I visited a start-up that rents survey equipment to crews checking cable routes and wind-farm sites. They need a torpedo-shaped autonomous underwater vehicle that runs sonar lines over the seabed from a small boat, pushed by a propeller and steered by fins. The first six must be with paying crews in eight months. After that they expect 40 a year.

What they ask for:
- Work at 305 m depth in sea water, for 20 hours a charge at 1.5 m/s. Plan on a mean draw of 150 W, everything on board included.
- Two people carry it, so no more than 70 kg ready to dive.
- It travels in one piece in their case: 2.7 m long, 300 mm wide and 400 mm high inside.
- It is hoisted level on two hooks in a swell. Allow twice its weight. It is also caught by the nose and snatched from the water. Allow three times its weight.
- Two people change a flat battery on deck with hand tools in 30 minutes, leaving the electronics shut.
- It also works in lakes. In fresh or salt water it must float slightly light, so that it comes up if it stops.

They have chosen their sensors: two side-scan arrays, 440 x 46 mm, looking out to both sides; a Doppler log with an 80 mm stem and a 130 x 100 mm flange, looking down; an inertial navigator, 72 x 84 x 44 mm; and computer and sonar cards of PC/104 pattern. The satellite and radio aerial must stand clear of the water at the surface.

They can pay 35,000 euros for each vehicle without the sensors. Dedicated tooling may cost 15,000 euros in the first year. We would build it in our precision machine shop, with two fitters on assembly.

---

**What the depth and the hours ask for**

At 305 m the sea presses with 1025 x 9.81 x 305 = 3.07 MPa. Twenty hours at 150 W take 3.0 kWh. The computer, sonar, navigator, Doppler log, network switch and modem are rated at 20 + 18 + 12 + 8 + 2 + 4 = 64 W, which leaves 86 W for propeller, fins and small loads.

**A vehicle weighs what it displaces**

The hull is 190.5 mm across and the vehicle 2,390 mm long. It displaces 60.75 litres, or 62.3 kg of sea water, so it must be trimmed to nearly that mass. A 150 mm hull of the same volume would be over 3.4 m long and miss the case. At the present length a 210 mm hull would displace about 76 kg and break the carrying limit.

Three brass keel plates lie fixed in the tail. Five brass weights bolt to the battery rack, and three of them come out for fresh water.

Metal handles weigh 3 x 0.1 = 0.3 kg more than printed ones, and would leave the vehicle only 0.1 kg light in fresh water. Four slots in each of the battery's rails take off the same 0.3 kg at the same place along the hull, so it still lies level.

**One tube or four sections**

A single tube with one lid has the fewest seals, but a battery change would open the electronics. I choose four sections: tail, battery, electronics and nose. End caps with O-rings close each meeting end, and connectors in the caps mate blind. One cap of each joint keeps an open M10 port, so that the joint can be vacuum-tested with the section behind it. The open ones are in the battery's two caps and the nose's. In the electronics' aft cap or the tail's fore cap, an open port would bare the cards or the motor's controller at every battery change.

A two-piece band with 20° flanks draws each pair of hull lips together with four M4 screws. Changing a battery means eight screws. Screws through overlapping skins would also hold, but bands leave no screw threads in the skin to wear with every change. At depth the sea itself presses the sections together.

**Walls that must not fold**

Titanium would resist the sea better, but the price rules it out. The hulls are 6061-T6, painted, with five zinc anodes on the vehicle.

The short hulls have 4 mm walls between ribs. Hoop stress is 3.07 x 95.25 / 4 = 73 MPa, against a yield of about 275 MPa. The battery hull is 990 mm long, and there buckling decides. As a plain tube, by 2.6 E (t/D)^2.5 / (L/D) on the mean diameter, 4 mm would fold at about 2.3 MPa, short of the working depth. At 6 mm the figure is 6.4 MPa. With a quarter taken off for roundness, that is still over 1.5 times the working pressure, without counting its two ribs. By the same formula the longest 4 mm stretch between stiff rings, 224 mm in the tail, folds at about 10 MPa.

The ribs also give the handle screws enough metal without piercing the hull.

**Three kilowatt-hours in a round bore**

240 cells of size 18650, at 3.6 V and 3.5 Ah, store 3,024 Wh. They form two packs, each eight groups in series with 15 cells in parallel. Columns of six, five and four cells on each side of the middle fill the round section. Each cell is welded to a nickel-plated steel plate through a narrow neck that acts as its fuse.

The packs hang between aluminium rails. The rack slides into the hull on acetal runners, and two pins hold its fore end.

**One shaft through the stern**

A magnetic coupling would avoid a rotating seal, but adds two magnet rings and a pressure can. I take a direct 316 shaft with two spring-loaded PTFE lips and grease between them. They run on a hard-chromed 9 mm track. At 1,900 rpm it rubs at 0.9 m/s. The lips wear, so they sit in a cartridge held by three screws.

The sea pushes the shaft inward with 3.07 x π x 4.5² = 195 N, and propeller thrust adds to that. A pair of angular-contact bearings takes both. The fore bearing floats.

The propeller has a pitch of 105 mm, so 1.5 m/s needs at least 857 rpm. Even if all 86 W reached the shaft at that speed, torque would be 0.96 N·m, and the motor is rated for at least 1 N·m. No gearbox is needed.

**Two servos for four fins**

Four servos could also control roll, but they double the cost and the room. I join each pair of fins with a steel yoke bowed round the propeller shaft. One servo turns each yoke through a 15 mm crank, a 111 mm link and a 15 mm tiller, so the fin follows the servo's angle over ±25°.

A fin of about 55 cm² at 1.5 m/s feels some 6 N. With a lever of up to 25 mm, a pair needs about 0.3 N·m plus seal friction. The servo gives 2 N·m, and 3 at peak. At 25° that peak puts 3 / (0.015 x cos 25°) = 221 N on the link, which buckles at about 1.2 kN.

The sea pushes each fin shaft inward with about 240 N. The two pushes meet in the yoke, not in the servo. Alloy steel 42CrMo4 keeps the bow slim enough to pass the shaft.

**Sensors, wires and water inside**

The 440 mm arrays set the length of the electronics section. The Doppler log looks down from its thick fore part, with the aerial above it.

One bus runs through all sections: two contacts for each pole, a CAN pair, a wake line and a run line. Looms are tied to a bar above the chassis. Leads from the electronics hull's fittings are plugged in at the chassis' fore end, and most are taped to the wall on the way. Each section has a leak probe at both ends, because a leak tips the wet end down.

**Forty a year, with little tooling**

- Hulls, caps and housings are turned, then milled and drilled. This suits round shapes with ribs cut as plain grooves. The handles are milled from solid.
- Fins, propeller, nose cap and radome are printed in PA12. Cast polyurethane would need a mould for each shape.
- The cell holder is the one moulded piece. At 16 a vehicle it comes to 640 a year, so the tooling money goes there. It parts in a simple two-plate mould.
- Trays, chassis and cell plates are cut by laser.

Motor, servos, cells, bearings, seals and connectors are bought. No piece waits for a casting pattern, which helps the first six.

**From bench to water**

The stern is built first: liners, yokes and fin shafts, then propeller shaft, seal cartridge, drive housing, servos and motor. It slides into the tail cone from aft. The battery rack and the electronics chassis each slide in on their own end cap. A section that is shut at both ends is tested under vacuum alone. The others are tested together with their joints, once the bands are tight. Handles, anodes, fins and propeller go on last and come off without opening the hull.

**Check against the brief**

- 305 m: to be tested. The walls hold on paper; seals, ports and the nose's flat wall need a pressure test.
- 20 hours at 150 W: to be tested with new cells, missed with aged ones. New cells give 3,024 / 150 = 20.2 hours, with nothing spare for age or cold. The battery section must grow to take more cells; how many fit within 70 kg and the case has to be worked out, and with them the wall of the longer hull.
- 1.5 m/s: to be tested.
- 70 kg: met without the extra cells, to be worked out with them. The specification names 58.5 kg, but trimmed for the sea it weighs 62.3 - 0.9 = 61.4 kg.
- Case: met with the present battery section, at 2,390 x 251 x 334 mm over fins, the water probe on the nose and the strobe lens.
- Hoist: to be tested. The fore handle carries up to 720 N, about 25 MPa in its 17 mm bar. Printed PA12 breaks at about 48 MPa, too close for a load that can fall on someone. The handles are therefore 6061-T6, which yields at about 275 MPa.
- Snatch at the nose: to be tested. It pulls 1,800 N on an eye rated for 300 kg, but the bands must carry it too.
- Battery change in 30 minutes: to be tested.
- Electronics shut meanwhile: met. Plugs close the ports in their aft cap and in the tail's fore cap, and the battery's relief valve and leak probes serve both joints. The battery's own two ports stand open, so each battery needs two M10 plugs, which aren't in the model yet. The crew must screw them in while it is off the vehicle, and take them out before it is joined.
- Salt and fresh water: to be tested. It should float 0.9 and 0.4 kg light.
- Chosen sensors: met. The hull seats two 440 x 46 mm arrays, and has an 80 mm bore and a 132 mm flat for the Doppler log. The chassis, 124 mm wide inside, takes the 84 mm navigator and the 96 mm cards.
- Aerial clear of the water: to be tested in waves. Its cover reaches 105 mm above the hull's back.
- 35,000 euros: not costed. Aluminium hulls, two fin servos and printed shapes serve it.
- Tooling limit: not costed. A single mould serves it.
- Six in eight months: to be shown, as are 40 a year with two fitters. Delivery times, machine hours and assembly hours have to be worked out.

Two weak spots stay open. Nothing controls roll: with the centre of gravity 6 mm under the centre of buoyancy, 1 N·m at the propeller heels the hull about 16°. In fresh water it is 5 mm and about 20°. Before release we must work out the heel at cruising torque and how much the sonar bears, then lower the ballast or set the fins askew to cancel the rest. And the reserve of buoyancy is small: 0.9 litres of water sink it at sea, 0.4 in a lake. The leak probes are meant to stop the motor before that. If they can't do so in time, it needs a weight that it can drop.

The model that follows doesn't yet have the extra cells. They hold up its release, because you asked for the hours they give.

design.py (build123d, millimetres) builds the pieces and their assembly, and ends with product, the parts list, where each made piece names the folder of its shop programs. Its other words: bodies: what moves as one, the first standing still; joins: how the copies of a body hold; joints: a tree, each at 0 in the pose drawn; loops: pins that close a linkage; order: each copy with the way it comes from, and how far; show: about six seconds of the product at work; yearly: how many are made in a year; spec: the ratings, loads, sizes and flows of such a product; drives: what moves each axis; balances: it walks, flies, swims or balances; harnesses: wires and cables with their ends, holds and runs, cut to length; tolerances: datums, sizes and fits that matter, by piece. Part 1 of 4:

FILE: design.py
"""Torpedo-shaped autonomous underwater vehicle for seabed survey: 3 kWh, 305 m depth.

X runs forward from the propeller nut, Z is up, starboard is -Y. Sizes are measured from the hull's axis.
An outline is a list of corners (x, r); a third number is the radius of the arc that ends at that corner.
"""

import math
from typing import NamedTuple

from build123d import *


PITCH = {3: 0.5, 4: 0.7, 5: 0.8, 6: 1, 8: 1.25, 10: 1, 12: 1.5}  # M10 and M12 are fine port threads
CLEAR = {3: 3.4, 4: 4.5, 5: 5.5}
DRILL_POINT = 140
SUNK = 0.2  # countersunk heads lie this far under the face
SINK = {d: 2.24 * d + 2 * SUNK for d in (3, 4)}  # ISO 10642
FORE, AFT, PORT, STARBOARD, UP, DOWN = (1, 0, 0), (-1, 0, 0), (0, 1, 0), (0, -1, 0), (0, 0, 1), (0, 0, -1)
CROSS, DIAGONAL = (0, 90, 180, 270), (45, 135, 225, 315)


class Bore(NamedTuple):
    """A hole from its mouth into the piece."""

    at: tuple
    along: tuple
    d: float
    depth: float
    kind: str = "drill"  # or tap, ream, bore, mill
    blind: bool = False
    seat: tuple = ()  # counterbore or spot face over the mouth: diameter, height
    sink: float = 0  # diameter of a 90 degree countersink


def tan(degrees):
    return math.tan(math.radians(degrees))


def rolled(point, roll):
    """A point turned about the hull's axis; 90 takes the top to starboard."""
    x, y, z = point
    c, s = math.cos(math.radians(roll)), math.sin(math.radians(roll))
    return x, round(y * c - z * s, 9), round(y * s + z * c, 9)


def radial(x, r, roll, *sizes, **more):
    """A hole that starts at radius r and points at the axis."""
    return Bore(rolled((x, 0, r), roll), rolled(DOWN, roll), *sizes, **more)


def corners(a, b):
    return [(-a, -b), (a, -b), (a, b), (-a, b)]


def groove(x, width, r, root):
    return [(x, r), (x, root), (x + width, root), (x + width, r)]


# ---- Hull
LENGTH = 2390
HULL_R = 190.5 / 2
FIN_TIP = 125
AXIS_Z = FIN_TIP  # the lower rudder touches the floor
JOINT_X = (638, 1636, 2156)  # middles of the three bands, and origins of the modules ahead of them
BATTERY_X, ELECTRONICS_X, NOSE_X = JOINT_X
BATTERY_L, ELECTRONICS_L = ELECTRONICS_X - BATTERY_X, NOSE_X - ELECTRONICS_X
WALL = 4  # 73 MPa at full depth; with its ribs it buckles at over twice that depth
BATTERY_WALL = 6  # 49 MPa; the longest hull bears 1.5 times the depth even without its ribs
BAY_R, BATTERY_BAY_R = HULL_R - WALL, HULL_R - BATTERY_WALL
EDGE_BREAK = 0.3  # of cut edges that a hand meets
BORE_R = 80  # ribs and sealing lands
RIB_W, BOSS_W, RIB_CHAMFER = 16, 26, 1.5  # ribs take screws, bosses a port
FLAT_R = 92.5  # milled seats of the hull fittings
PORT_THREAD = 12  # M12 x 1.5 ports for connectors and sensors
PLUG_THREAD, PLUG_L = 10, 8  # DIN 908 M10 x 1 vacuum plugs
PLUG_SEAL_T, PLUG_SEAT_D = 1.5, 18

# ---- Section joint; u runs from the middle of a band into either module
CORD, GLAND_W, GLAND_DEPTH = 3.53, 4.8, 2.7  # ISO 3601 static O-ring groove
SLIP = 0.08  # radial play of collars and spigots
CAP_FLANGE_U, CAP_FLOOR_U, CAP_U = 4, 14, 24
CAP_R = 90.5
SPIGOT_R, SPIGOT_BORE_R, SPIGOT_L = 70, 66, 11  # it only centres, and lets the air past
COLLAR_GLAND_U = 13
JOINT_CORD, JOINT_GLAND = 2.62, (73.5, 77.1, 2.05)  # face seal that the band squeezes: inner and outer radius and depth of its groove
LIP_R, LIP_U, NECK_R, FLANK = 91, 15, 85.5, 20  # the lip that the band draws on
LAND_U = 32
BAND_W, BAND_R = 52, HULL_R + 0.5
BAND_PLAY, BAND_END_PLAY, BAND_GAP = 1, 0.5, 3  # the flanks can draw 0.7 further than they sit
BAND_SCREW_U, BAND_SCREW_Y, BAND_SEAT_Z, BAND_POCKET_W = 20.5, 91, 9, 8
CAP_SCREW_R, CAP_SCREW_ROLLS = 85.5, range(30, 360, 60)
ROLL_PIN_D, ROLL_PIN_L = 4, 20
ROLL_SOCKET_D, ROLL_PASS_D, ROLL_LEAD_IN = 4.8, 5.5, 6.5  # the pin clocks the next hull to 0.3 degrees and passes both caps freely
MATE_Z, MATE_D, MATE_SCREW_Y, MATE_FLANGE_U, MATE_BACK_U = 28, 24, 24, 10, 36  # blind-mate connector
MATE_CORD, PORT_CORD, PORT_GLAND = 2, 1.5, (6.5, 8.6, 1.15)
FOOT_SCREWS = [(49, 30), (-49, 30), (30, -55), (-30, -55)]  # y, z of what a socket cap carries
JACK_ROLLS = (120, 300)  # two band screws jack a cap out of its hull
CAP_PORT_Z = -56  # open in one cap of each joint, so that the joint is tested with that module and drains on to its leak probe


def flank(r):
    return LIP_U + (LIP_R - r) * tan(FLANK), r


NECK_U = BAND_W / 2 + BAND_END_PLAY
HULL_MOUTH = [(CAP_FLANGE_U, BORE_R + 1), (CAP_FLANGE_U + 3, BORE_R)]
HULL_LIP = [(CAP_FLANGE_U, LIP_R - 0.5), (CAP_FLANGE_U + 0.5, LIP_R), flank(LIP_R)]
HULL_NECK = [flank(NECK_R), (NECK_U, NECK_R)]
HULL_EDGE = [(NECK_U, HULL_R - 0.5), (NECK_U + 0.5, HULL_R)]
HULL_END = HULL_MOUTH[::-1] + HULL_LIP + HULL_NECK + HULL_EDGE  # from the bore round to the skin


def fore_end(points, joint):
    return [(joint - u, r) for u, r in points[::-1]]


def bays(start, ribs, end, bosses=()):
    """From and to of the thin-walled stretches between lands and ribs."""
    rings = ((ribs, RIB_W), (bosses, BOSS_W))
    edges = sorted([start, end, *(x + side * w / 2 for places, w in rings for x in places for side in (-1, 1))])
    return list(zip(edges[::2], edges[1::2]))


def bay_corners(stretches, r=BAY_R):
    return [p for a, b in stretches for p in ((a - RIB_CHAMFER, BORE_R), *groove(a, b - a, BORE_R + RIB_CHAMFER, r), (b + RIB_CHAMFER, BORE_R))]


def end_holes(joint, way):
    """Cap screws and roll pin in a hull's end face; the pin is tight in a fore end and free in an aft end."""
    x, along = joint + way * CAP_FLANGE_U, (way, 0, 0)
    at = (x, 0, CAP_SCREW_R)
    pin = Bore(at, along, ROLL_SOCKET_D, 7, blind=True, sink=ROLL_LEAD_IN) if way > 0 else Bore(at, along, ROLL_PIN_D, 6, "ream", True)
    return [Bore(rolled((x, 0, CAP_SCREW_R), roll), along, 3, 7.5, "tap", True) for roll in CAP_SCREW_ROLLS] + [pin]


def vacuum_port(x, roll, bore_r=BORE_R):
    return radial(x, FLAT_R, roll, PLUG_THREAD, FLAT_R - bore_r + 0.5, "tap", seat=(PLUG_SEAT_D, 3))


BAND_SIDE = [flank(LIP_R + BAND_PLAY), flank(NECK_R + BAND_PLAY), (BAND_W / 2, NECK_R + BAND_PLAY),
             (BAND_W / 2, BAND_R - 0.5), (BAND_W / 2 - 0.5, BAND_R)]
BAND_CLEAR = [Bore((u, BAND_SCREW_Y, BAND_SEAT_Z), DOWN, CLEAR[4], BAND_SEAT_Z - BAND_GAP / 2) for u in (-BAND_SCREW_U, BAND_SCREW_U)]
BAND_TAPS = [Bore((u, -BAND_SCREW_Y, BAND_GAP / 2), UP, 4, 11.5, "tap", True) for u in (-BAND_SCREW_U, BAND_SCREW_U)]

COLLAR_GLAND = groove(COLLAR_GLAND_U, GLAND_W, BORE_R - SLIP, BORE_R - GLAND_DEPTH)
MATE_GLAND = groove(CAP_FLOOR_U + 3, 2.7, MATE_D / 2 - SLIP, MATE_D / 2 - 1.5)
CAP_RIM = [(0, CAP_R - 0.3), (0.3, CAP_R), (CAP_FLANGE_U, CAP_R)]
CAP_COLLAR = [(CAP_FLANGE_U, BORE_R - SLIP), *COLLAR_GLAND, (CAP_U - 2, BORE_R - SLIP), (CAP_U, BORE_R - 0.8)]
CAP_SOCKET = [(0, SPIGOT_R + 0.9), (2.5, SPIGOT_R), (CAP_FLOOR_U, SPIGOT_R)]
CAP_SPIGOT = [(-SPIGOT_L, SPIGOT_R - 0.6), (2 - SPIGOT_L, SPIGOT_R - SLIP), (0, SPIGOT_R - SLIP)]
CAP_WELL = [(-SPIGOT_L, SPIGOT_BORE_R + 0.5), (0.5 - SPIGOT_L, SPIGOT_BORE_R), (CAP_FLOOR_U, SPIGOT_BORE_R)]
CAP_CLEAR = [Bore(rolled((0, 0, CAP_SCREW_R), roll), FORE, CLEAR[3], CAP_FLANGE_U, sink=SINK[3]) for roll in CAP_SCREW_ROLLS]
MATE_TAPS = [Bore((CAP_FLOOR_U, y, MATE_Z), FORE, 4, 7.1, "tap", True) for y in (-MATE_SCREW_Y, MATE_SCREW_Y)]
CAP_PORT = Bore((CAP_FLOOR_U, 0, CAP_PORT_Z), FORE, PLUG_THREAD, CAP_U - CAP_FLOOR_U, "tap")
JACK_TAPS = [Bore(rolled((0, 0, CAP_SCREW_R), roll), FORE, 4, CAP_FLANGE_U, "tap") for roll in JACK_ROLLS]
CAP_HOLES = CAP_CLEAR + MATE_TAPS + JACK_TAPS + [Bore((0, 0, CAP_SCREW_R), FORE, ROLL_PASS_D, CAP_FLANGE_U, sink=ROLL_LEAD_IN),
                                                 Bore((CAP_FLOOR_U, 0, MATE_Z), FORE, MATE_D, CAP_U - CAP_FLOOR_U, "bore", sink=MATE_D + 2)]
FOOT_TAPS = [Bore((CAP_U, y, z), AFT, 4, 7.1, "tap", True) for y, z in FOOT_SCREWS]

# ---- Handles
HANDLE_X = (522, 1129, 1753)
HANDLE_SPAN = 114  # also the pitch of the ribs, which take the screws
HANDLE_H, HANDLE_D, HANDLE_BEND = 55, 17, 15
HANDLE_FOOT_D, HANDLE_FOOT_Z, HANDLE_SCREW_Y = 40, 101, 14
HANDLE_SCREWS = corners(HANDLE_SPAN / 2, HANDLE_SCREW_Y)
HANDLE_CLEAR = [Bore((x, y, HANDLE_FOOT_Z), DOWN, CLEAR[5], 10, seat=(9.5, 8)) for x, y in HANDLE_SCREWS]


def handle_taps(middle):
    return [Bore((middle + x, y, HULL_R), DOWN, 5, 11.6, "tap", True) for x, y in HANDLE_SCREWS]


# ---- Anodes: every module has its own, on a bare seat
ANODE_L, ANODE_W, ANODE_H, ANODE_SCREW_Y = 38, 12, 8, 11
ANODE_SEAT_W = ANODE_W + 1
ANODE_CLEAR = [Bore((0, y, 4.5), DOWN, CLEAR[3], 4.5, seat=(6, 4)) for y in (-ANODE_SCREW_Y, ANODE_SCREW_Y)]
BATTERY_ANODE, ELECTRONICS_ANODE, NOSE_ANODE = HULL_ANODES = (46, 240, 42)  # under the hulls


def anode_taps(x, r=FLAT_R, roll=180):
    return [Bore(rolled((x, y, r), roll), rolled(DOWN, roll), 3, 9, "tap", True) for y in (-ANODE_SCREW_Y, ANODE_SCREW_Y)]


# ---- Stern cone
CONE_X, CONE_R = 28, 14
TAIL_X, TAIL_R = 198, 69
HOUSING_X = 58  # seam between seal cartridge and fin housing


def cone(x):
    return x, CONE_R + (x - CONE_X) * (TAIL_R - CONE_R) / (TAIL_X - CONE_X)


# ---- Propeller and shaft
HUB_X, BLADE_X = 9, 18
BLADES, BLADE_PITCH = 3, 105
BLADE_ROWS = [(7, 13, 6.4), (20, 20, 5), (35, 22, 3.6), (50, 18, 2.5), (60, 12, 1.8), (65, 5, 1.2)]  # radius, chord, thickness
NUT_FLATS, NUT_FLAT_L = 10, 6
NUT_LOCK_X = 5.5
NUT_LOCK = radial(NUT_LOCK_X, 7.5, 90, 3, 5, "tap")
HUB_SEAT_R, TRACK_R, JOURNAL_R, SHAFT_R = 4, 4.5, 5, 6  # lips pass the pin hole and bearings the seal track untouched
HUB_SEAT_X, DRIVE_PIN_X, DRIVE_PIN_L = 12.5, 23, 16
BEARING_R, BEARING_W, BEARING_RING_R = 13, 8, 7.55  # sizes 7000 and 6000
THRUST_X = 68  # aft face of the angular-contact pair
SHOULDER_X = THRUST_X + 2 * BEARING_W
BEARING_NUT_R, BEARING_NUT_W, BEARING_NUT_PITCH = 9, 4, 0.75  # DIN 981 KM0
BEARING_THREAD_X = THRUST_X - BEARING_NUT_W - 2
CLIP_R, CLIP_T, CLIP_SLOT = 4.8, 1, 1.1  # DIN 471 10 x 1
SEAL_R, INNER_SEAL_R, SEAL_W, SEAL_X = 11, 9.5, 7, CONE_X + 1.5  # DIN 3760 9 x 22 x 7 and 9 x 19 x 7
THROAT_R, BACKUP_T, GREASE_L = TRACK_R + 0.25, 3, 4  # metal backs each lip, and grease fills the room between them
BACKUP_X = SEAL_X + SEAL_W
SEAL_STEP_X = BACKUP_X + BACKUP_T
THROAT_X = SEAL_STEP_X + GREASE_L + SEAL_W
BACKUP_R = SEAL_R - 0.05
STATOR_X, STATOR_R, STACK, WINDING_H, AIR_GAP_R, ROTOR_BORE_R = 319, 35, 18, 5, 25.5, 20
ROTOR_OVERHANG, LEAD_R, LEAD_L = 2, 30, 3
ROTOR_HUB_X, ROTOR_HUB_END = STATOR_X - 4, STATOR_X + STACK + ROTOR_OVERHANG
KEY_W, KEY_L, KEY_SUNK, KEYWAY_TOP = 3, 16, 1.8, 6.4  # DIN 6885 A 3 x 3
KEY_FIT = 0.01  # interference of the key in its P9 seat
KEY_X = (ROTOR_HUB_X + ROTOR_HUB_END) / 2
SPACER_L = 15
FLOAT_X = ROTOR_HUB_END + SPACER_L
SHAFT_END = FLOAT_X + BEARING_W + 4
FORE_CLIP_X = FLOAT_X + BEARING_W + 0.2  # room for the scatter of hub, sleeve and bearing
SHAFT_RELIEF = groove(HUB_SEAT_X - 2, 2, 3, 2.3)
BEARING_RELIEF = groove(THRUST_X - 0.5, 1.5, JOURNAL_R, 4.4)
CLIP_GROOVE = groove(FORE_CLIP_X, CLIP_SLOT, JOURNAL_R, CLIP_R)
SHAFT_TIP = [(1, 2.3), (1.7, 3), *SHAFT_RELIEF]
SHAFT_TRACK = [(CONE_X + 1, TRACK_R), (BEARING_THREAD_X, TRACK_R)]
SHAFT_AFT = [(HUB_SEAT_X, HUB_SEAT_R - 0.2), (HUB_SEAT_X + 0.5, HUB_SEAT_R), (CONE_X - 1, HUB_SEAT_R), *SHAFT_TRACK,
             (BEARING_THREAD_X + 0.5, JOURNAL_R), *BEARING_RELIEF, (SHOULDER_X, JOURNAL_R), (SHOULDER_X, SHAFT_R)]
SHAFT_FORE = [(ROTOR_HUB_X, SHAFT_R), (ROTOR_HUB_X, JOURNAL_R), *CLIP_GROOVE, (SHAFT_END - 0.6, JOURNAL_R), (SHAFT_END, JOURNAL_R - 0.6)]
DRIVE_PIN_HOLE = radial(DRIVE_PIN_X, HUB_SEAT_R, 0, 3, 2 * HUB_SEAT_R)
ROTOR_HUB_SKIN = [(ROTOR_HUB_X, ROTOR_BORE_R + 2), (STATOR_X - ROTOR_OVERHANG, ROTOR_BORE_R + 2), (STATOR_X - ROTOR_OVERHANG, ROTOR_BORE_R - 0.02),
                  (ROTOR_HUB_END - 0.5, ROTOR_BORE_R - 0.02), (ROTOR_HUB_END, ROTOR_BORE_R - 0.5)]
ROTOR_HUB_BORE = [(ROTOR_HUB_X, JOURNAL_R + 0.4), (ROTOR_HUB_X + 0.4, JOURNAL_R + 0.01),
                  (ROTOR_HUB_END - 0.4, JOURNAL_R + 0.01), (ROTOR_HUB_END, JOURNAL_R + 0.4)]

# ---- Seal cartridge
CARTRIDGE_FACE_X, CARTRIDGE_CORD = HOUSING_X - 0.7, 2  # the flange stays clear, so the screws clamp the bearings' outer rings
CARTRIDGE_GLAND = groove(HOUSING_X + 3, 2.7, BEARING_R - 0.02, BEARING_R - 1.5)
CARTRIDGE_SPIGOT = [(CARTRIDGE_FACE_X, BEARING_R - 0.02), *CARTRIDGE_GLAND, (THRUST_X - 0.5, BEARING_R - 0.02), (THRUST_X, BEARING_R - 0.3)]
CARTRIDGE_BORE = [(CONE_X, SEAL_R + 0.4), (CONE_X + 1, SEAL_R), (SEAL_STEP_X, SEAL_R), (SEAL_STEP_X, INNER_SEAL_R + 0.3),
                  (SEAL_STEP_X + 1, INNER_SEAL_R), (THROAT_X, INNER_SEAL_R), (THROAT_X, THROAT_R)]
CARTRIDGE_RECESS = [(BEARING_THREAD_X - 1, THROAT_R), (BEARING_THREAD_X - 1, BEARING_NUT_R + 0.7), (THRUST_X, BEARING_NUT_R + 0.7)]
CARTRIDGE_SCREW_R, CARTRIDGE_ROLLS, CARTRIDGE_SEAT_X, CARTRIDGE_SLOT_W = 18, (60, 180, 300), HOUSING_X - 5, 6
CARTRIDGE_CLEAR = [Bore(rolled((CARTRIDGE_SEAT_X, 0, CARTRIDGE_SCREW_R), roll), FORE, CLEAR[3], CARTRIDGE_FACE_X - CARTRIDGE_SEAT_X) for roll in CARTRIDGE_ROLLS]
CARTRIDGE_TAPS = [Bore(rolled((HOUSING_X, 0, CARTRIDGE_SCREW_R), roll), FORE, 3, 8.5, "tap", True) for roll in CARTRIDGE_ROLLS]

# ---- Fins; the elevator's gear is the rudder's, rolled a quarter turn
RUDDER_X, ELEVATOR_X = 155, 139  # shaft stations
FIN_SETS = [(RUDDER_X, 0), (ELEVATOR_X, 270)]
FIN_RANGE = 25
FIN_TRAIL_X, FIN_TIP_CHORD, FIN_SWEEP, FIN_THICK, FIN_GAP = 95, 58, 22, 0.17, 2
STOCK_R, BUSH_R = 4, 5  # fin shaft and its ISO 3547 bushes
GEAR_ROOM_R, GEAR_ROOM_X = 30, 120
BUSH_SEAT_Z, BUSH_FLOOR_Z, INNER_BUSH_L, OUTER_BUSH_L, BUSH_FLANGE_T = 47, 31.5, 4, 4.5, 1
STOCK_FROM, STOCK_TO, STOCK_SCREW_Z, FIN_PIN_Z, FIN_PIN_L = 16.5, 80, 21.5, (67, 75), 12
STOCK_RUN_R, STOCK_COLLAR_R, STOCK_CORD = STOCK_R - 0.02, BUSH_R - SLIP, 1.5
COLLAR_FROM, COLLAR_TO = BUSH_FLOOR_Z + INNER_BUSH_L + 0.2, BUSH_SEAT_Z - OUTER_BUSH_L - 0.2
STOCK_GLANDS = [groove(COLLAR_FROM + z, 2, STOCK_COLLAR_R, 3.8) for z in (0.9, 3.7)]
STOCK_INNER = [(STOCK_FROM, STOCK_R - 1.3), (STOCK_FROM + 2, STOCK_RUN_R), (COLLAR_FROM, STOCK_RUN_R), (COLLAR_FROM, STOCK_COLLAR_R)]  # its taper finds the yoke
STOCK_OUTER = [(COLLAR_TO, STOCK_COLLAR_R), (COLLAR_TO, STOCK_RUN_R), (STOCK_TO - 0.5, STOCK_RUN_R), (STOCK_TO, STOCK_R - 0.5)]
STOCK_HOLES = [Bore((STOCK_R, 0, STOCK_SCREW_Z), AFT, 3, 2 * STOCK_R, "tap"),  # square to the pin holes, by which it is clocked from outside
               *(Bore((0, STOCK_R, z), STARBOARD, 3, 2 * STOCK_R) for z in FIN_PIN_Z)]
LINER_SEAT_R = 7.5  # a honed stainless liner takes the bushes and the turning O-rings, so the sea meets no bare aluminium
LINER_R = LINER_SEAT_R - SLIP
LINER_GLAND = groove(BUSH_SEAT_Z - 4, 2, LINER_R, 6.25)
LINER_SKIN = [(BUSH_FLOOR_Z, LINER_R - 0.5), (BUSH_FLOOR_Z + 0.5, LINER_R), *LINER_GLAND, (BUSH_SEAT_Z, LINER_R)]
LINER_BORE = [(BUSH_FLOOR_Z, BUSH_R), (BUSH_SEAT_Z - 1, BUSH_R), (BUSH_SEAT_Z, BUSH_R + 0.4)]

# ---- Yoke, link, crank and servo
ARM, LINK_L = 15, 111  # tiller and crank are equal: a parallelogram
LUG, LUG_FROM, LUG_TO, YOKE_T, BOW_R = 14, 15, 27, 7, (9.2, 12.5)
BOW_EDGE_Y = -2.5  # the shaft bore leaves no sliver beside the bow
TILLER_Y, TILLER_Z, TILLER_T = ARM + 3.5, 17.5, 4
WING_Y, WING_T, WING_RELIEF = 12.5, 5, 1.5  # the relieved tips swing 1.2 clear of the gear room, with all the end float taken up
STOP_GAP, STOP_Y, STOP_Z, STOP_SUNK = 9, 9, WING_T / 2 - LUG_TO, 8  # a wing meets the end of its pin at 28 degrees
PIVOT_D, PIVOT_L = 4, 3.2
LINK_T, LINK_W, LINK_EYE_R = 3, 6, 4.5
LINK_Z = TILLER_Z - (PIVOT_L + LINK_T) / 2
CRANK_T, CRANK_HUB_R, CRANK_TIP_R = 6.5, 7, 4
OUTPUT_R, OUTPUT_FLAT, OUTPUT_PLAY = 3, 2.5, 0.04  # the output ends in a hexagon; the set screw takes up its play
SERVO_FROM, SERVO_TO, SERVO_W = -11, 35, 22
SERVO_FACE_Z, SERVO_SEAT_Z, SERVO_EAR_T, SERVO_EAR_L, SERVO_BACK_Z = 24.5, 37, 3, 8, 57
SERVO_MIDDLE, SERVO_L = (SERVO_FROM + SERVO_TO) / 2, SERVO_TO - SERVO_FROM
SERVO_SEAT_L = SERVO_L + 2 * SERVO_EAR_L + 2
SERVO_WINDOW_W = SERVO_W + 0.6
SERVO_SCREWS = [(SERVO_MIDDLE + x, y) for x, y in corners(27.5, 7)]
SERVO_SOCKET = (SERVO_TO, 0, 51)
YOKE_CLEAR = [Bore((LUG / 2, 0, z), AFT, 3.2, LUG) for z in (STOCK_SCREW_Z, -STOCK_SCREW_Z)]
YOKE_BORE = Bore((0, 0, LUG_TO), DOWN, 2 * STOCK_R, 2 * LUG_TO, "ream")
TILLER_TAP = Bore((0, ARM, TILLER_Z + TILLER_T), DOWN, 3, TILLER_T, "tap")
CRANK_HOLES = [Bore((0, 0, CRANK_T), DOWN, 2 * OUTPUT_FLAT - 0.1, CRANK_T, sink=6.2), Bore((0, ARM, CRANK_T), DOWN, 3, CRANK_T, "tap"),
               Bore((0, -CRANK_HUB_R, CRANK_T / 2), PORT, 3, CRANK_HUB_R - OUTPUT_FLAT, "tap")]
LINK_HOLES = [Bore((x, 0, 0), UP, PIVOT_D, LINK_T, "ream", sink=PIVOT_D + 1) for x in (0, LINK_L)]

# ---- Fin housing
STERN_SPIGOT_R, STERN_END, PILOT_R, WEB_X, WEB_T = 61, 220, 43, 176, 12
STERN_LAND_R, STERN_STEP = 62, (209, 211.5)  # the O-ring passes the screw holes untouched
STERN_GLAND = groove(213, GLAND_W, STERN_SPIGOT_R - SLIP, STERN_SPIGOT_R - GLAND_DEPTH)
STERN_SPIGOT = [(TAIL_X, STERN_LAND_R - SLIP), (STERN_STEP[0] - 0.5, STERN_LAND_R - SLIP), (STERN_STEP[1] - 0.5, STERN_SPIGOT_R - SLIP),
                *STERN_GLAND, (STERN_END - 1.5, STERN_SPIGOT_R - SLIP), (STERN_END, STERN_SPIGOT_R - 0.6)]
THRUST_BORE = [(HOUSING_X, BEARING_R + 0.6), (HOUSING_X + 1.5, BEARING_R), (SHOULDER_X, BEARING_R), (SHOULDER_X, 11)]
GEAR_ROOM = [(GEAR_ROOM_X, 11), (GEAR_ROOM_X, GEAR_ROOM_R), (WEB_X - 1, GEAR_ROOM_R), (WEB_X - 1, PILOT_R),
             (STERN_END - 0.8, PILOT_R), (STERN_END, PILOT_R + 0.8)]
FIN_BORES = [hole for x, first in FIN_SETS for roll in (first, first + 180) for hole in (
    radial(x, BUSH_SEAT_Z, roll, 2 * LINER_SEAT_R, BUSH_SEAT_Z - BUSH_FLOOR_Z, "bore", True, (2 * LINER_SEAT_R + 2, 12), 2 * LINER_SEAT_R + 0.8),
    radial(x, BUSH_SEAT_Z, roll, 8.4, BUSH_SEAT_Z - GEAR_ROOM_R + 0.5))]
STERN_SCREW_X, STERN_SEAT_R = 205.5, 65.5
STERN_TAPS = [radial(STERN_SCREW_X, STERN_LAND_R, roll, 5, 10.5, "tap", True) for roll in CROSS]
STERN_CLEAR = [radial(STERN_SCREW_X, STERN_SEAT_R, roll, CLEAR[5], 5, seat=(9.5, 7)) for roll in CROSS]
FLANGE_SCREW_R = 51.5
FLANGE_TAPS = [Bore(rolled((STERN_END, 0, FLANGE_SCREW_R), roll), AFT, 5, 12, "tap", True) for roll in DIAGONAL]
ANODE_X, ANODE_Z = 189, 61
ANODE_ROLLS = (0, 180)
ANODE_TAPS = [hole for roll in ANODE_ROLLS for hole in anode_taps(ANODE_X, ANODE_Z, roll)]

# ---- Drive housing and end bell
DRIVE_R, DRIVE_END, FLANGE_R, FLANGE_T = 41, 356, 58, 6
DRIVE_AFT = [(WEB_X, DRIVE_R - 1), (WEB_X + 1, DRIVE_R), (STERN_END - 12, DRIVE_R), (STERN_END - 8, PILOT_R - SLIP),
             (STERN_END, PILOT_R - SLIP), (STERN_END, FLANGE_R)]
DRIVE_FORE = [(STERN_END + FLANGE_T, FLANGE_R), (STERN_END + FLANGE_T, DRIVE_R), (DRIVE_END, DRIVE_R)]
DRIVE_BORE = [(WEB_X, 10), (WEB_X + WEB_T, 10), (WEB_X + WEB_T, GEAR_ROOM_R), (STATOR_X - 7, GEAR_ROOM_R), (STATOR_X - 7, STATOR_R - 1),
              (STATOR_X, STATOR_R - 1), (STATOR_X, STATOR_R + 0.02), (DRIVE_END - 0.4, STATOR_R + 0.02), (DRIVE_END, STATOR_R + 0.4)]
FLANGE_CLEAR = [Bore(rolled((STERN_END, 0, FLANGE_SCREW_R), roll), FORE, CLEAR[5], FLANGE_T) for roll in DIAGONAL]
BELL_SCREW_R, BELL_RIM_T, BELL_END, BELL_BOSS_R, BELL_PILOT_L = 38, 5, 368, 34.5, 4
DRIVE_HOLES = FLANGE_CLEAR + [Bore(rolled((DRIVE_END, 0, BELL_SCREW_R), roll), AFT, 3, 8.5, "tap", True) for roll in DIAGONAL] + [
    hole for x, roll in FIN_SETS for hole in (
        Bore(rolled((WEB_X, ARM - 0.5, LINK_Z + LINK_T / 2), roll), FORE, 14, WEB_T, sink=17.5),  # the link passes here
        Bore(rolled((x + LINK_L, ARM, -DRIVE_R), roll), rolled(UP, roll), 22, 27, "mill"),  # driver and tongs reach the link's eye on the crank
        *(Bore(rolled((WEB_X, y, STOP_Z), roll), FORE, 4.03, STOP_SUNK, "ream", True) for y in (-STOP_Y, STOP_Y)),
        *(Bore(rolled((x + LINK_L + u, y, SERVO_SEAT_Z), roll), rolled(DOWN, roll), 3, 8.5, "tap") for u, y in SERVO_SCREWS))]
BELL_X = DRIVE_END - BELL_PILOT_L
BELL_AFT = [(BELL_X, STATOR_R - 0.5), (BELL_X + 0.5, STATOR_R), (DRIVE_END, STATOR_R), (DRIVE_END, DRIVE_R)]
BELL_FORE = [(DRIVE_END + BELL_RIM_T, DRIVE_R), (DRIVE_END + BELL_RIM_T, BELL_BOSS_R), (BELL_END - 0.4, BELL_BOSS_R), (BELL_END, BELL_BOSS_R - 0.4)]
BELL_BORE = [(BELL_X, BEARING_R + 0.5), (BELL_X + 0.5, BEARING_R), (FLOAT_X + BEARING_W + 1, BEARING_R), (FLOAT_X + BEARING_W + 1, 10), (BELL_END, 10)]
LEAD_HOLE_Y = 27.5
TRAY_SCREWS = [(-14, -20), (14, -20)]
BELL_CLEAR = [Bore(rolled((DRIVE_END + BELL_RIM_T, 0, BELL_SCREW_R), roll), AFT, CLEAR[3], BELL_RIM_T) for roll in DIAGONAL]
BELL_HOLES = (BELL_CLEAR + [Bore((BELL_END, y, 0), AFT, 10, BELL_END - BELL_X, sink=11) for y in (-LEAD_HOLE_Y, LEAD_HOLE_Y)]
              + [Bore((BELL_END, y, z), AFT, 4, 8, "tap", True) for y, z in TRAY_SCREWS])

# ---- Tail cone
TAPER_END = 440
TAPER_R = ((TAPER_END - TAIL_X) ** 2 + (HULL_R - TAIL_R) ** 2) / (2 * (HULL_R - TAIL_R))  # one arc, tangent to the cylinder


def tail_skin(x):
    return x, HULL_R - TAPER_R + math.sqrt(TAPER_R**2 - max(TAPER_END - x, 0) ** 2)


def tail_inside(r):
    return TAPER_END - math.sqrt((TAPER_R - WALL) ** 2 - (TAPER_R - HULL_R + r) ** 2), r


TAIL_THROAT = tail_inside(72)
TAIL_RIBS = (HANDLE_X[0] - HANDLE_SPAN / 2, HANDLE_X[0] + HANDLE_SPAN / 2)
TAIL_BAYS = bays(TAPER_END, TAIL_RIBS[:1], BATTERY_X - LAND_U, bosses=TAIL_RIBS[1:])
TAIL_EDGE = [(TAIL_X, TAIL_R - EDGE_BREAK), tail_skin(TAIL_X + EDGE_BREAK)]
SEAM_X, SEAM_W = TAPER_END + 1, 1
TAIL_SEAM = [(SEAM_X - EDGE_BREAK, HULL_R), (SEAM_X, HULL_R - EDGE_BREAK), (SEAM_X + SEAM_W, HULL_R - EDGE_BREAK), (SEAM_X + SEAM_W + EDGE_BREAK, HULL_R)]
TAIL_MOUTH = [(TAIL_X, STERN_LAND_R + 0.5), (TAIL_X + 1, STERN_LAND_R), *zip(STERN_STEP, (STERN_LAND_R, STERN_SPIGOT_R)),
              (STERN_END + 2, STERN_SPIGOT_R)]
TAIL_VACUUM = vacuum_port(TAIL_RIBS[1], 180)
TAIL_HOLES = STERN_CLEAR + handle_taps(HANDLE_X[0]) + [TAIL_VACUUM]

# ---- Battery module
BATTERY_RIBS = [HANDLE_X[1] - BATTERY_X + (k - 0.5) * HANDLE_SPAN for k in (0, 1)]
BATTERY_BAYS = bays(68, BATTERY_RIBS, BATTERY_L - LAND_U)
VALVE_X, VALVE_R, VALVE_H, POPPET_R, POPPET_H = 50, 13, 5, 7, 4
VALVE_BORE_R, VALVE_GUIDE_R, POPPET_STEM_R = 4.25, 2, 1  # passes 12 litres a second at 2 bar
VALVE_PORT = radial(VALVE_X, FLAT_R, 0, PORT_THREAD, 13, "tap", seat=(2 * VALVE_R + 2, 3))
BATTERY_HOLES = handle_taps(HANDLE_X[1] - BATTERY_X) + anode_taps(BATTERY_ANODE) + [VALVE_PORT]

# ---- Keel: the fixed ballast, on the floor of the tail's long bay; it is less than fresh water needs
KEEL_L, KEEL_T, KEEL_ARC = 82, 10, 50
KEEL_X, KEEL_ROLLS = sum(TAIL_BAYS[1]) / 2, [side * (KEEL_ARC + 1) for side in (0, 1, -1)]

# ---- Rack and packs
PLATE_T, PLATE_Y, PLATE_R = 10, 62, BORE_R - 1.5
FRAME_END_U = 30  # the end beam stops short of the pin cap
FRAME_TOP, WINDOW_W, WINDOW_FROM, WINDOW_TO = 62, 76, -38, 43
BEAM_GATE_W, BEAM_SHOULDER_Y, BEAM_CROWN = 44, 40, (26, 9)  # the Doppler log's lead passes under the beam's crown
BEAM_PIN_Y, BEAM_PIN_D, BEAM_PIN_L, BEAM_PIN_SUNK = 36, 6, 20, 9  # two pins hold the fore end of rack and chassis in the pin cap
LOOM_BAR_Z, LOOM_BAR_D, LOOM_BAR_BEND, LOOM_FOOT_X = 52, 8, 24, 392
RAIL_T, RAIL_H, RAIL_Z = 10, 25, -17.5
RAIL_L = BATTERY_L - FRAME_END_U - CAP_U
RAIL_SLOTS, RAIL_SLOT_H = ((184, 86), (316, 136), (628, 136), (760, 86)), 13  # middles and lengths; they take off the 0.3 kg that metal handles add
SIDE_SCREW_Z = (RAIL_Z - 6, RAIL_Z + 6)
CELL_D, CELL_L, CELL_PITCH, CELL_COLUMN, CELL_FIRST_Y = 18.4, 65, 20.6, 17.9, 10.5  # size 18650
GROUP_CELLS = [(CELL_FIRST_Y + column * CELL_COLUMN, (k - (count - 1) / 2) * CELL_PITCH)
               for column, count in enumerate((6, 5, 4)) for k in range(count)]  # 15 in parallel; a brick has two such groups
BRICK_CELLS = [(side * y, z) for side in (1, -1) for y, z in GROUP_CELLS]
CELL_CAP_D, CELL_CAP_H = 8, 0.25  # a flat top: the plus cap barely stands over the rim, which is minus
CELL_BOND, GLUE_WELL = 0.15, 0.5  # each cell is bonded into both combs, so its welds and fuse necks carry no load
INSULATOR_T, INSULATOR_WINDOW_D, INSULATOR_LAP = 0.25, 10, 0.5  # fish paper between the rims and the plate at a group's plus end
THERMISTOR_SIZE, THERMISTOR_CELL = (12, 6, 3), 25
BUS_T, BRICKS = 0.25, 4
PAD_T, PAD_ROOM = 1, 0.75  # the posts take the tie rods' pull; foam takes up cells from 64.6 to 65.4 long
CELL_X = PAD_ROOM + BUS_T
BRICK_L = CELL_L + 2 * CELL_X
PACK_L = BRICKS * BRICK_L + 2 * PLATE_T
PACK_X, PACK_Z, PACK_TOP = (150, 555), -12, 43
TIE_RODS, POST_R, POST_BORE_R, POST_DRAFT = corners(43.5, 46.5), 5.5, 3, 0.6
HOLDER_T, HOLDER_INSET = 3, 3
TIE_ROD_L = 305
HOLDER_QUARTER = [(58.5, 38), (47, 51), (16, 63.5)]
TAB_Y, TAB_W, TAB_Z, SERIES_LINK_H = 19, 10, 74, 5  # the tabs stand further apart than a rail screw is long, and are welded well clear of the cells
BUS_FROM, BUS_TOP, BUS_SHOULDER = 4.5, (CELL_FIRST_Y, 58), (52, 34)
BUS_EDGE = [(BUS_TOP[0], -BUS_TOP[1]), (BUS_SHOULDER[0], -BUS_SHOULDER[1]), BUS_SHOULDER, BUS_TOP]
WELD_PAD_R, NECK_W, NECK_L, NECK_SLOT = 3, 0.8, 7, 1.2  # each cell is welded to a pad whose neck melts at about 18 A
TAP_FUSE_D, TAP_FUSE_L, TAP_FUSE_Z = 3, 10, 67
PACK_FUSE_SIZE = (34, 9, 9)
COVER_W, COVER_FROM, COVER_TO, COVER_T, COVER_FOOT_T = 72, 57.5, 78, 1.5, 3
COVER_CLEAR = [Bore((x, 0, PACK_TOP - PACK_Z + COVER_FOOT_T), DOWN, CLEAR[3], COVER_FOOT_T, seat=(6.2, 20)) for x in (PLATE_T / 2, PACK_L - PLATE_T / 2)]
WEIGHT_T, WEIGHT_R, WEIGHT_SADDLE_Z, WEIGHT_EAR = 8, 78, -34, 16
TRIM_STATIONS = [first + 12 * k for first in (55, 459, 900) for k in range(4)]
# The vehicle displaces 60.75 litres about x = 1252. The sea weights balance about that place, so it lies level with them and without.
FRESH_WEIGHT_X = [TRIM_STATIONS[k] for k in (0, 1)]  # alone, in fresh water: 0.4 kg light, with G 5 under B
SEA_WEIGHT_X = [TRIM_STATIONS[k] for k in (4, 5, 9)]  # added for sea water, as drawn: 0.9 kg light, with G 6 under B
WEIGHT_X = sorted(FRESH_WEIGHT_X + SEA_WEIGHT_X)
RACK_PLATES = (CAP_U, CAP_U + RAIL_L - PLATE_T)
PACK_PLATES = [x + u for x in PACK_X for u in (0, PACK_L - PLATE_T)]
PLATE_STATIONS = [x + PLATE_T / 2 for x in (*RACK_PLATES, *PACK_PLATES)]
RAIL_HOLES = [Bore((x - CAP_U, RAIL_T, z - RAIL_Z), STARBOARD, CLEAR[4], RAIL_T, sink=SINK[4])
              for x in sorted((*PLATE_STATIONS, *TRIM_STATIONS)) for z in SIDE_SCREW_Z]
SIDE_TAPS = [Bore((0, side * PLATE_Y, z), (0, -side, 0), 4, 11.5, "tap", True) for side in (1, -1) for z in SIDE_SCREW_Z]
BEAM_PINS = [(y, RAIL_Z) for y in (-BEAM_PIN_Y, BEAM_PIN_Y)]
BEAM_HOLES = SIDE_TAPS + [Bore((-PLATE_T / 2, y, z), FORE, BEAM_PIN_D, PLATE_T, "ream") for y, z in BEAM_PINS]
BEAM_SOCKETS = [Bore((CAP_U, y, z), AFT, BEAM_PIN_D + 0.2, 6.5, blind=True, sink=BEAM_PIN_D + 2.5) for y, z in BEAM_PINS]
FRAME_HOLES = [*SIDE_TAPS, Bore((-PLATE_T / 2, 0, LOOM_BAR_Z), FORE, CLEAR[4], PLATE_T, sink=SINK[4]), Bore((-PLATE_T / 2, 0, CAP_PORT_Z), FORE, PLUG_THREAD, PLATE_T),
               *(Bore((-PLATE_T / 2, y, z), FORE, CLEAR[4], PLATE_T) for y, z in FOOT_SCREWS)]

# ---- Runners: only these touch the hull as rack and chassis slide
RUNNER_R, RUNNER_RAMP = BORE_R - 0.2, 60


class Runner(NamedTuple):
    """A bevelled strip on the port side, about its middle."""

    length: float
    inner: float
    outer: float
    top: float
    bottom: float
    screw_y: float
    screws: range

    def section(self):
        return [(self.inner, self.top), (self.inner, self.bottom), (math.sqrt(RUNNER_R**2 - self.bottom**2), self.bottom),
                (self.outer, -math.sqrt(RUNNER_R**2 - self.outer**2)), (self.outer, self.top)]


RACK_RUNNER = Runner(RAIL_L, PLATE_Y, PLATE_Y + RAIL_T + 1, RAIL_Z - RAIL_H / 2, -36, PLATE_Y + 4.5, range(-390, 391, 156))
RACK_RUNNER_CLEAR = [Bore((x, RACK_RUNNER.screw_y, RACK_RUNNER.bottom), UP, CLEAR[3], RACK_RUNNER.top - RACK_RUNNER.bottom, sink=SINK[3])
                     for x in RACK_RUNNER.screws]
RAIL_TAPS = [Bore((RAIL_L / 2 + x, RACK_RUNNER.screw_y - PLATE_Y, side * RAIL_H / 2), (0, 0, -side), 3, 7.5, "tap", True)
             for side in (1, -1) for x in RACK_RUNNER.screws]  # in both edges, so that a rail fits either side

# ---- Boards: length, width and screw places about their middles
BUS_VOLTS, BUS_NETS = 28.8, ("VBAT", "GND", "CANH", "WAKE", "VBAT", "GND", "CANL", "RUN")  # pins 1 to 8 through every module
BOARD_T, STANDOFF_L, STANDOFF_D, PILLAR_L = 1.6, 8, 4.2, 12
MONITOR_SIZE, MONITOR_SCREWS, MONITOR_Z = (110, 84), corners(50, 30), -10
TAIL_BOARD_SIZE, TAIL_BOARD_SCREWS, TAIL_BOARD_X = (130, 90), corners(60, 40), 92
POWER_BOARD_SIZE, POWER_BOARD_SCREWS, POWER_BOARD_X = (110, 100), corners(50, 45), 110
NOSE_BOARD_SIZE, NOSE_BOARD_SCREWS, NOSE_BOARD_AT = (76, 64), corners(33.5, 27.5), (49, 25)
MODEM_SIZE, MODEM_SCREWS, MODEM_AT = (76, 44), corners(33.5, 17.5), (49, -35)
PC104_SIZE, COMPUTER_X, SONAR_X = (90.17, 95.89), 220, 320
PC104_SCREWS = [(x - PC104_SIZE[0] / 2, y - PC104_SIZE[1] / 2) for x, y in ((5.08, 5.08), (85.09, 5.08), (82.55, 90.81), (8.89, 90.81))]  # PC/104
SWITCH_SIZE, SWITCH_SCREWS = (56, 52), corners(24, 22)
DRIVE_SIZE, DRIVE_X, DRIVE_SCREW_Y = (26, 56, 9), 26, 32  # data drive on the computer
DRIVE_NUTS = [(DRIVE_X, -DRIVE_SCREW_Y), (DRIVE_X, DRIVE_SCREW_Y)]
SENSOR_SIZE = (20, 10, 5)  # leak probes and magnet switch
SOCKET_H = {"Micro-Fit": 10, "JST GH": 4.5, "JST PH": 6, "SMA": 8}
COMPUTER_SOCKETS = {"feed": (-22, -40, "Micro-Fit", "2x2"), "net": (22, 41, "JST GH", "8"), "radio": (4, -40, "SMA", "")}
SONAR_SOCKETS = {"feed": (-22, -40, "Micro-Fit", "2x1"), "net": (-22, 41, "JST GH", "8"),
                 "starboard": (20, -40, "JST PH", "6"), "port": (20, 40, "JST PH", "6")}
SWITCH_SOCKETS = {"feed": (-10, -18, "JST GH", "2"), "shore": (10, -18, "JST GH", "8"),
                  "computer": (-10, 18, "JST GH", "8"), "sonar": (10, 18, "JST GH", "8")}
MODEM_SOCKETS = {"feed": (-14, 14, "JST PH", "4"), "transducer": (14, -12, "JST PH", "2")}
PACK_PLATE_HOLES = (SIDE_TAPS + [Bore((-PLATE_T / 2, y, z + PACK_Z), FORE, CLEAR[5], PLATE_T) for y, z in TIE_RODS]
                    + [Bore((-PLATE_T / 2, y, z + MONITOR_Z), FORE, 3, 7, "tap", True) for y, z in MONITOR_SCREWS]
                    + [Bore((0, 0, PACK_TOP), DOWN, 3, 8, "tap", True)])

# ---- Sheet pieces
SHEET, BEND_R = 2, 2
TRAY_T = 3  # also the trays' bend radius
TAIL_TRAY = dict(length=160, width=94, deck=-32, leg=-11, screws=TRAY_SCREWS,
                 standoffs=[(TAIL_BOARD_X + x, y) for x, y in TAIL_BOARD_SCREWS])
NOSE_TRAY = dict(length=89, width=118, deck=-38, leg=-62, screws=[*FOOT_SCREWS[2:], (0, CAP_PORT_Z)],  # the third hole leaves the cap's port open
                 standoffs=[(at[0] + x, at[1] + y) for at, screws in ((NOSE_BOARD_AT, NOSE_BOARD_SCREWS), (MODEM_AT, MODEM_SCREWS)) for x, y in screws])
TRAY_LEG_W, TRAY_NECK = 76, 7
DECK_Z, CHASSIS_TOP = -34, -4
CHASSIS_END = ELECTRONICS_L - FRAME_END_U
DECK_FROM, DECK_TO = CAP_U + PLATE_T + 1, CHASSIS_END - PLATE_T - 1
CHASSIS_EAR_Z = -30
CHASSIS_STATIONS = (CAP_U + PLATE_T / 2, CHASSIS_END - PLATE_T / 2)
CHASSIS_SLOTS, CHASSIS_SLOT_SIZE, CHASSIS_SLOT_Z = range(65, 460, 48), (38, 12), -16
LOOM_BAR_TAPS = [Bore((CAP_U + PLATE_T, 0, LOOM_BAR_Z), FORE, 4, 12, "tap", True), Bore((LOOM_FOOT_X, 0, DECK_Z), UP, 4, 12, "tap", True)]
CHASSIS_RUNNER = Runner(404, 52.5, 60.5, DECK_Z - SHEET, -57, 56, range(-120, 121, 80))
CHASSIS_RUNNER_X = DECK_TO - CHASSIS_RUNNER.length / 2
CHASSIS_RUNNER_TAPS = [Bore((x, CHASSIS_RUNNER.screw_y, CHASSIS_RUNNER.top), DOWN, 3, 9, "tap", True) for x in CHASSIS_RUNNER.screws]
CHASSIS_RUNNER_CLEAR = [Bore((CHASSIS_RUNNER_X + x, side * CHASSIS_RUNNER.screw_y, DECK_Z), DOWN, CLEAR[3], SHEET) for x in CHASSIS_RUNNER.screws for side in (1, -1)]
CHASSIS_STANDOFFS = [(middle + x, y) for middle, screws in ((POWER_BOARD_X, POWER_BOARD_SCREWS), (COMPUTER_X, PC104_SCREWS), (SONAR_X, PC104_SCREWS))
                     for x, y in screws]
SPREADER_SIZE, SPREADER_SCREWS = (88, 66, 4), corners(38, 27)  # leads the sonar card's 18 W into the chassis
SPREADER_TAPS = [Bore((x, y, 0), UP, 3, SPREADER_SIZE[2], "tap") for x, y in SPREADER_SCREWS]
GAP_PAD_SIZE = (84, 36, 2.25)  # squeezed to 2 under the card's chips
NAVIGATOR_X, NAVIGATOR_SIZE, NAVIGATOR_FOOT_T, NAVIGATOR_SCREWS = 438, (72, 84, 44), 5, corners(28, 48)
NAVIGATOR_SOCKETS = {"feed": ((-26, 0, NAVIGATOR_SIZE[2]), UP), "doppler": ((NAVIGATOR_SIZE[0] / 2, 0, 26), FORE)}
NAVIGATOR_PIN_Y, CLINCH_D = 48, 5.4
INLINE_X = 442  # where the leads of the hull's units are plugged to the chassis
COUPLER_SIZE, COUPLER_Y = (32, 16, 16), 18

# ---- Electronics hull and its fittings
ELECTRONICS_HANDLE = HANDLE_X[2] - ELECTRONICS_X
ELECTRONICS_RIBS = (ELECTRONICS_HANDLE - HANDLE_SPAN / 2, ELECTRONICS_HANDLE + HANDLE_SPAN / 2)
ELECTRONICS_BAYS = bays(LAND_U, ELECTRONICS_RIBS, 221) + [(311, 337)]
GUARD_X, GUARD_L, GUARD_W, GUARD_H, GUARD_SCREW_Y, GUARD_CHAMFER, SHORE_PITCH = 266, 76, 32, 9, 15.5, 1, 22
MAGNET_KEY_R, MAGNET_KEY_H, MAGNET_KEY_STEM = 8, 8, GUARD_H - 0.5
MAGNET_D, MAGNET_L, MAGNET_SUNK, MAGNET_HOLE_D = 6, 10, 0.5, 6.2  # potted in the key's stem
MAGNET_KEY_RELIEF = groove(-2, 2, PORT_THREAD / 2, 4.9)
MAGNET_KEY_SIDE = [(-MAGNET_KEY_STEM, PORT_THREAD / 2 - 1), (1 - MAGNET_KEY_STEM, PORT_THREAD / 2), *MAGNET_KEY_RELIEF, (0, MAGNET_KEY_R)]

FLUTE_D, FLUTES = 4, [rolled((0, 0, MAGNET_KEY_R + 1.2), turn)[1:] for turn in CROSS + DIAGONAL]
REED_ROLL = -6  # the reed lies beside the magnet's axis, where the field runs along it
ANTENNA_X, ANTENNA_BASE_L, ANTENNA_BASE_W, ANTENNA_BASE_T, ANTENNA_FLAT_R = 414, 120, 36, 9.5, 91
ANTENNA_EAR_X, ANTENNA_EAR_Y, ANTENNA_EAR_W = 30, 24.5, 12  # a straight driver passes the radome
ANTENNA_SCREWS = corners(ANTENNA_EAR_X, ANTENNA_EAR_Y)
ANTENNA_GLAND, ANTENNA_CORD = (10, 13.4, 1.9), 2.5  # inner and outer radius, depth
RADOME_ROWS = [(0, 45, -45, 26), (12, 39, -46, 24), (24, 33, -49, 23), (36, 26.5, -53.5, 22.5), (48, 20, -60, 23),
               (58, 15, -69, 25), (66, 11, -79, 28), (73, 7.5, -91, 33), (80, 4, -101, 37), (86, 0, -105, 38.5),
               (92, -5, -103.5, 36), (97, -12, -95, 28), (100, -26, -76, 13)]  # height, front, back, thickness
AERIAL_SIZE, AERIAL_RAKE, AERIAL_STEM_D, RADOME_SCREW_X = (32, 12, 90), 45, 12, 28
AERIAL_GLAND = groove(-6, 2.7, AERIAL_STEM_D / 2 - SLIP, AERIAL_STEM_D / 2 - 1.5)
LENS_D, LENS_L = 10, 18  # leads the strobe's light out over the radome's top
DOPPLER_X, DOPPLER_R, DOPPLER_FLANGE, DOPPLER_FACE_R, DOPPLER_BACK_R = 408, 40, (130, 100), 103, 60
DOPPLER_SCREWS, DOPPLER_GLAND, DOPPLER_CORD = corners(51, 14), groove(81.3, 3.4, DOPPLER_R - 0.04, 38.1), 2.5
DOPPLER_MOUTH_R = 86.2  # where the bore closes all round
ARRAY_FROM, ARRAY_L, ARRAY_W, ARRAY_TOP, ARRAY_ROLLS = 44, 440, 46, 104, (105, 255)
ARRAY_SCREW_X, ARRAY_STEM_X, ARRAY_STEM_D = (*ELECTRONICS_RIBS, 354, 468), 298, 14
ARRAY_STEM_END = 83
ARRAY_GLAND = groove(86, 2.7, ARRAY_STEM_D / 2 - SLIP, ARRAY_STEM_D / 2 - 1.5)
HULL_FLATS = [(GUARD_X, GUARD_L + 4, 0, FLAT_R), (ANTENNA_X, ANTENNA_BASE_L + 4, 0, ANTENNA_FLAT_R), (DOPPLER_X, DOPPLER_FLANGE[0] + 2, 180, FLAT_R),
              (ELECTRONICS_ANODE, ANODE_SEAT_W, 180, FLAT_R)]  # middle, length, roll, distance from the axis
ELECTRONICS_VACUUM = vacuum_port(280, 180)
SHORE_PORTS = [radial(GUARD_X + x, FLAT_R, 0, PORT_THREAD, 13, "tap") for x in (-SHORE_PITCH, SHORE_PITCH)]
ELECTRONICS_HOLES = [
    *handle_taps(ELECTRONICS_HANDLE), *anode_taps(ELECTRONICS_ANODE), ELECTRONICS_VACUUM, *SHORE_PORTS,
    *(Bore((GUARD_X, y, FLAT_R), DOWN, 4, 8, "tap", True) for y in (-GUARD_SCREW_Y, GUARD_SCREW_Y)),
    radial(ANTENNA_X, ANTENNA_FLAT_R, 0, 14, 12, sink=15),
    *(Bore((ANTENNA_X + x, y, ANTENNA_FLAT_R), DOWN, 4, 8, "tap", True) for x, y in ANTENNA_SCREWS),
    radial(DOPPLER_X, DOPPLER_MOUTH_R, 180, 2 * DOPPLER_R, 18, "bore", seat=(2 * DOPPLER_R + 2, FLAT_R - DOPPLER_MOUTH_R), sink=2 * DOPPLER_R + 1.8),
    *(Bore((DOPPLER_X + x, y, -FLAT_R), UP, 5, 9.3, "tap", True) for x, y in DOPPLER_SCREWS),
    *(radial(x, HULL_R, roll, 5, 10.5, "tap", True) for roll in ARRAY_ROLLS for x in ARRAY_SCREW_X),
    *(radial(ARRAY_STEM_X, HULL_R, roll, ARRAY_STEM_D, 16, "ream", sink=ARRAY_STEM_D + 1.8) for roll in ARRAY_ROLLS)]
GUARD_CLEAR = [Bore((0, y, 4), DOWN, CLEAR[4], 4, seat=(8, GUARD_H)) for y in (-GUARD_SCREW_Y, GUARD_SCREW_Y)]
GUARD_HOLES = [*GUARD_CLEAR, Bore((0, 0, 0), UP, PORT_THREAD, GUARD_H, "tap"),
               *(Bore((x, 0, GUARD_H), DOWN, 21, GUARD_H, "mill") for x in (-SHORE_PITCH, SHORE_PITCH))]
ANTENNA_CLEAR = [Bore((x, y, 4), DOWN, CLEAR[4], 4, seat=(8, ANTENNA_BASE_T - 4)) for x, y in ANTENNA_SCREWS]
RADOME_CLEAR = [Bore((x, 0, 0), UP, CLEAR[4], ANTENNA_BASE_T, sink=SINK[4]) for x in (-RADOME_SCREW_X, RADOME_SCREW_X)]
ANTENNA_HOLES = ANTENNA_CLEAR + RADOME_CLEAR + [Bore((0, 0, ANTENNA_BASE_T), DOWN, AERIAL_STEM_D, ANTENNA_BASE_T, "ream", sink=AERIAL_STEM_D + 1.6)]
ARRAY_CLEAR = [radial(x, ARRAY_TOP - 5.5, 0, CLEAR[5], 5, seat=(9.5, 6)) for x in ARRAY_SCREW_X]
DOPPLER_CLEAR = [Bore((x, y, FLAT_R + 4), DOWN, CLEAR[5], 5, seat=(9.5, 7)) for x, y in DOPPLER_SCREWS]

# ---- Nose: a long arc from the cylinder, tangent to a ball at the tip
NOSE_L, TIP_R, NOSE_SEAM = LENGTH - NOSE_X, 68, 139
OGIVE_X = NECK_U + 0.5
OGIVE_R = ((NOSE_L - TIP_R - OGIVE_X) ** 2 + HULL_R**2 - TIP_R**2) / (2 * (HULL_R - TIP_R))
OGIVE_END = OGIVE_X + (NOSE_L - TIP_R - OGIVE_X) * OGIVE_R / (OGIVE_R - TIP_R)


def ogive(x):
    return x, HULL_R - OGIVE_R + math.sqrt(OGIVE_R**2 - (x - OGIVE_X) ** 2)


NOSE_WALL, NOSE_RING_R, NOSE_RING_L, NOSE_WELL_R, DOME_WALL = 12, 71, 13, 62, 4
NOSE_RIB, NOSE_RIB_R = (33, 54), 73  # takes the recovery eye
NOSE_BAYS = [(NOSE_RIB[1], 76, 88.5), (76, 86, 84.5), (86, 122, 77)]  # from, to and radius
NOSE_BORE = [(NOSE_RIB[0], BORE_R), (NOSE_RIB[0], NOSE_RIB_R + 1), (NOSE_RIB[0] + 1, NOSE_RIB_R), (NOSE_SEAM - NOSE_WALL, NOSE_RIB_R)]
NOSE_RING = [(NOSE_SEAM, NOSE_RING_R), (NOSE_SEAM + NOSE_RING_L - 1, NOSE_RING_R), (NOSE_SEAM + NOSE_RING_L, NOSE_RING_R - 1)]
NOSE_WELL = [(NOSE_SEAM + NOSE_RING_L, NOSE_WELL_R), (NOSE_SEAM, NOSE_WELL_R)]
EYE_THREAD, EYE_SHANK, EYE_FOOT_R = 8, 12, 12.5
EYE_TAP = radial(44, 93.2, 0, EYE_THREAD, EYE_SHANK + 2, "tap", True, (2 * EYE_FOOT_R + 1, 2.5))
PROBE_ROLL = 120
PROBE_PORT = radial(100, 86, PROBE_ROLL, PORT_THREAD, 11, "tap", seat=(28, 6))
NOSE_VACUUM = vacuum_port(43, 270, NOSE_RIB_R)
BOW_PORTS = [Bore((NOSE_SEAM, y, z), AFT, PORT_THREAD, NOSE_WALL, "tap") for y, z in ((-12, 20), (36, 16), (0, -34))]  # modem, depth, beacon
DOME_SCREW_X = NOSE_SEAM + 7
DOME_TAPS = [radial(DOME_SCREW_X, NOSE_RING_R, roll, 4, NOSE_RING_R - NOSE_WELL_R + 0.5, "tap") for roll in CROSS]
DOME_CLEAR = [radial(DOME_SCREW_X, 75, roll, CLEAR[4], 5, seat=(8.5, 6)) for roll in CROSS]
DOME_VENTS = [radial(NOSE_SEAM + 20, 78, roll, 5, 14) for roll in (0, 180)]  # the cap floods and drains
NOSE_HOLES = [EYE_TAP, PROBE_PORT, NOSE_VACUUM, *BOW_PORTS, *DOME_TAPS, *anode_taps(NOSE_ANODE)]

BASED = (Align.CENTER, Align.CENTER, Align.MIN)
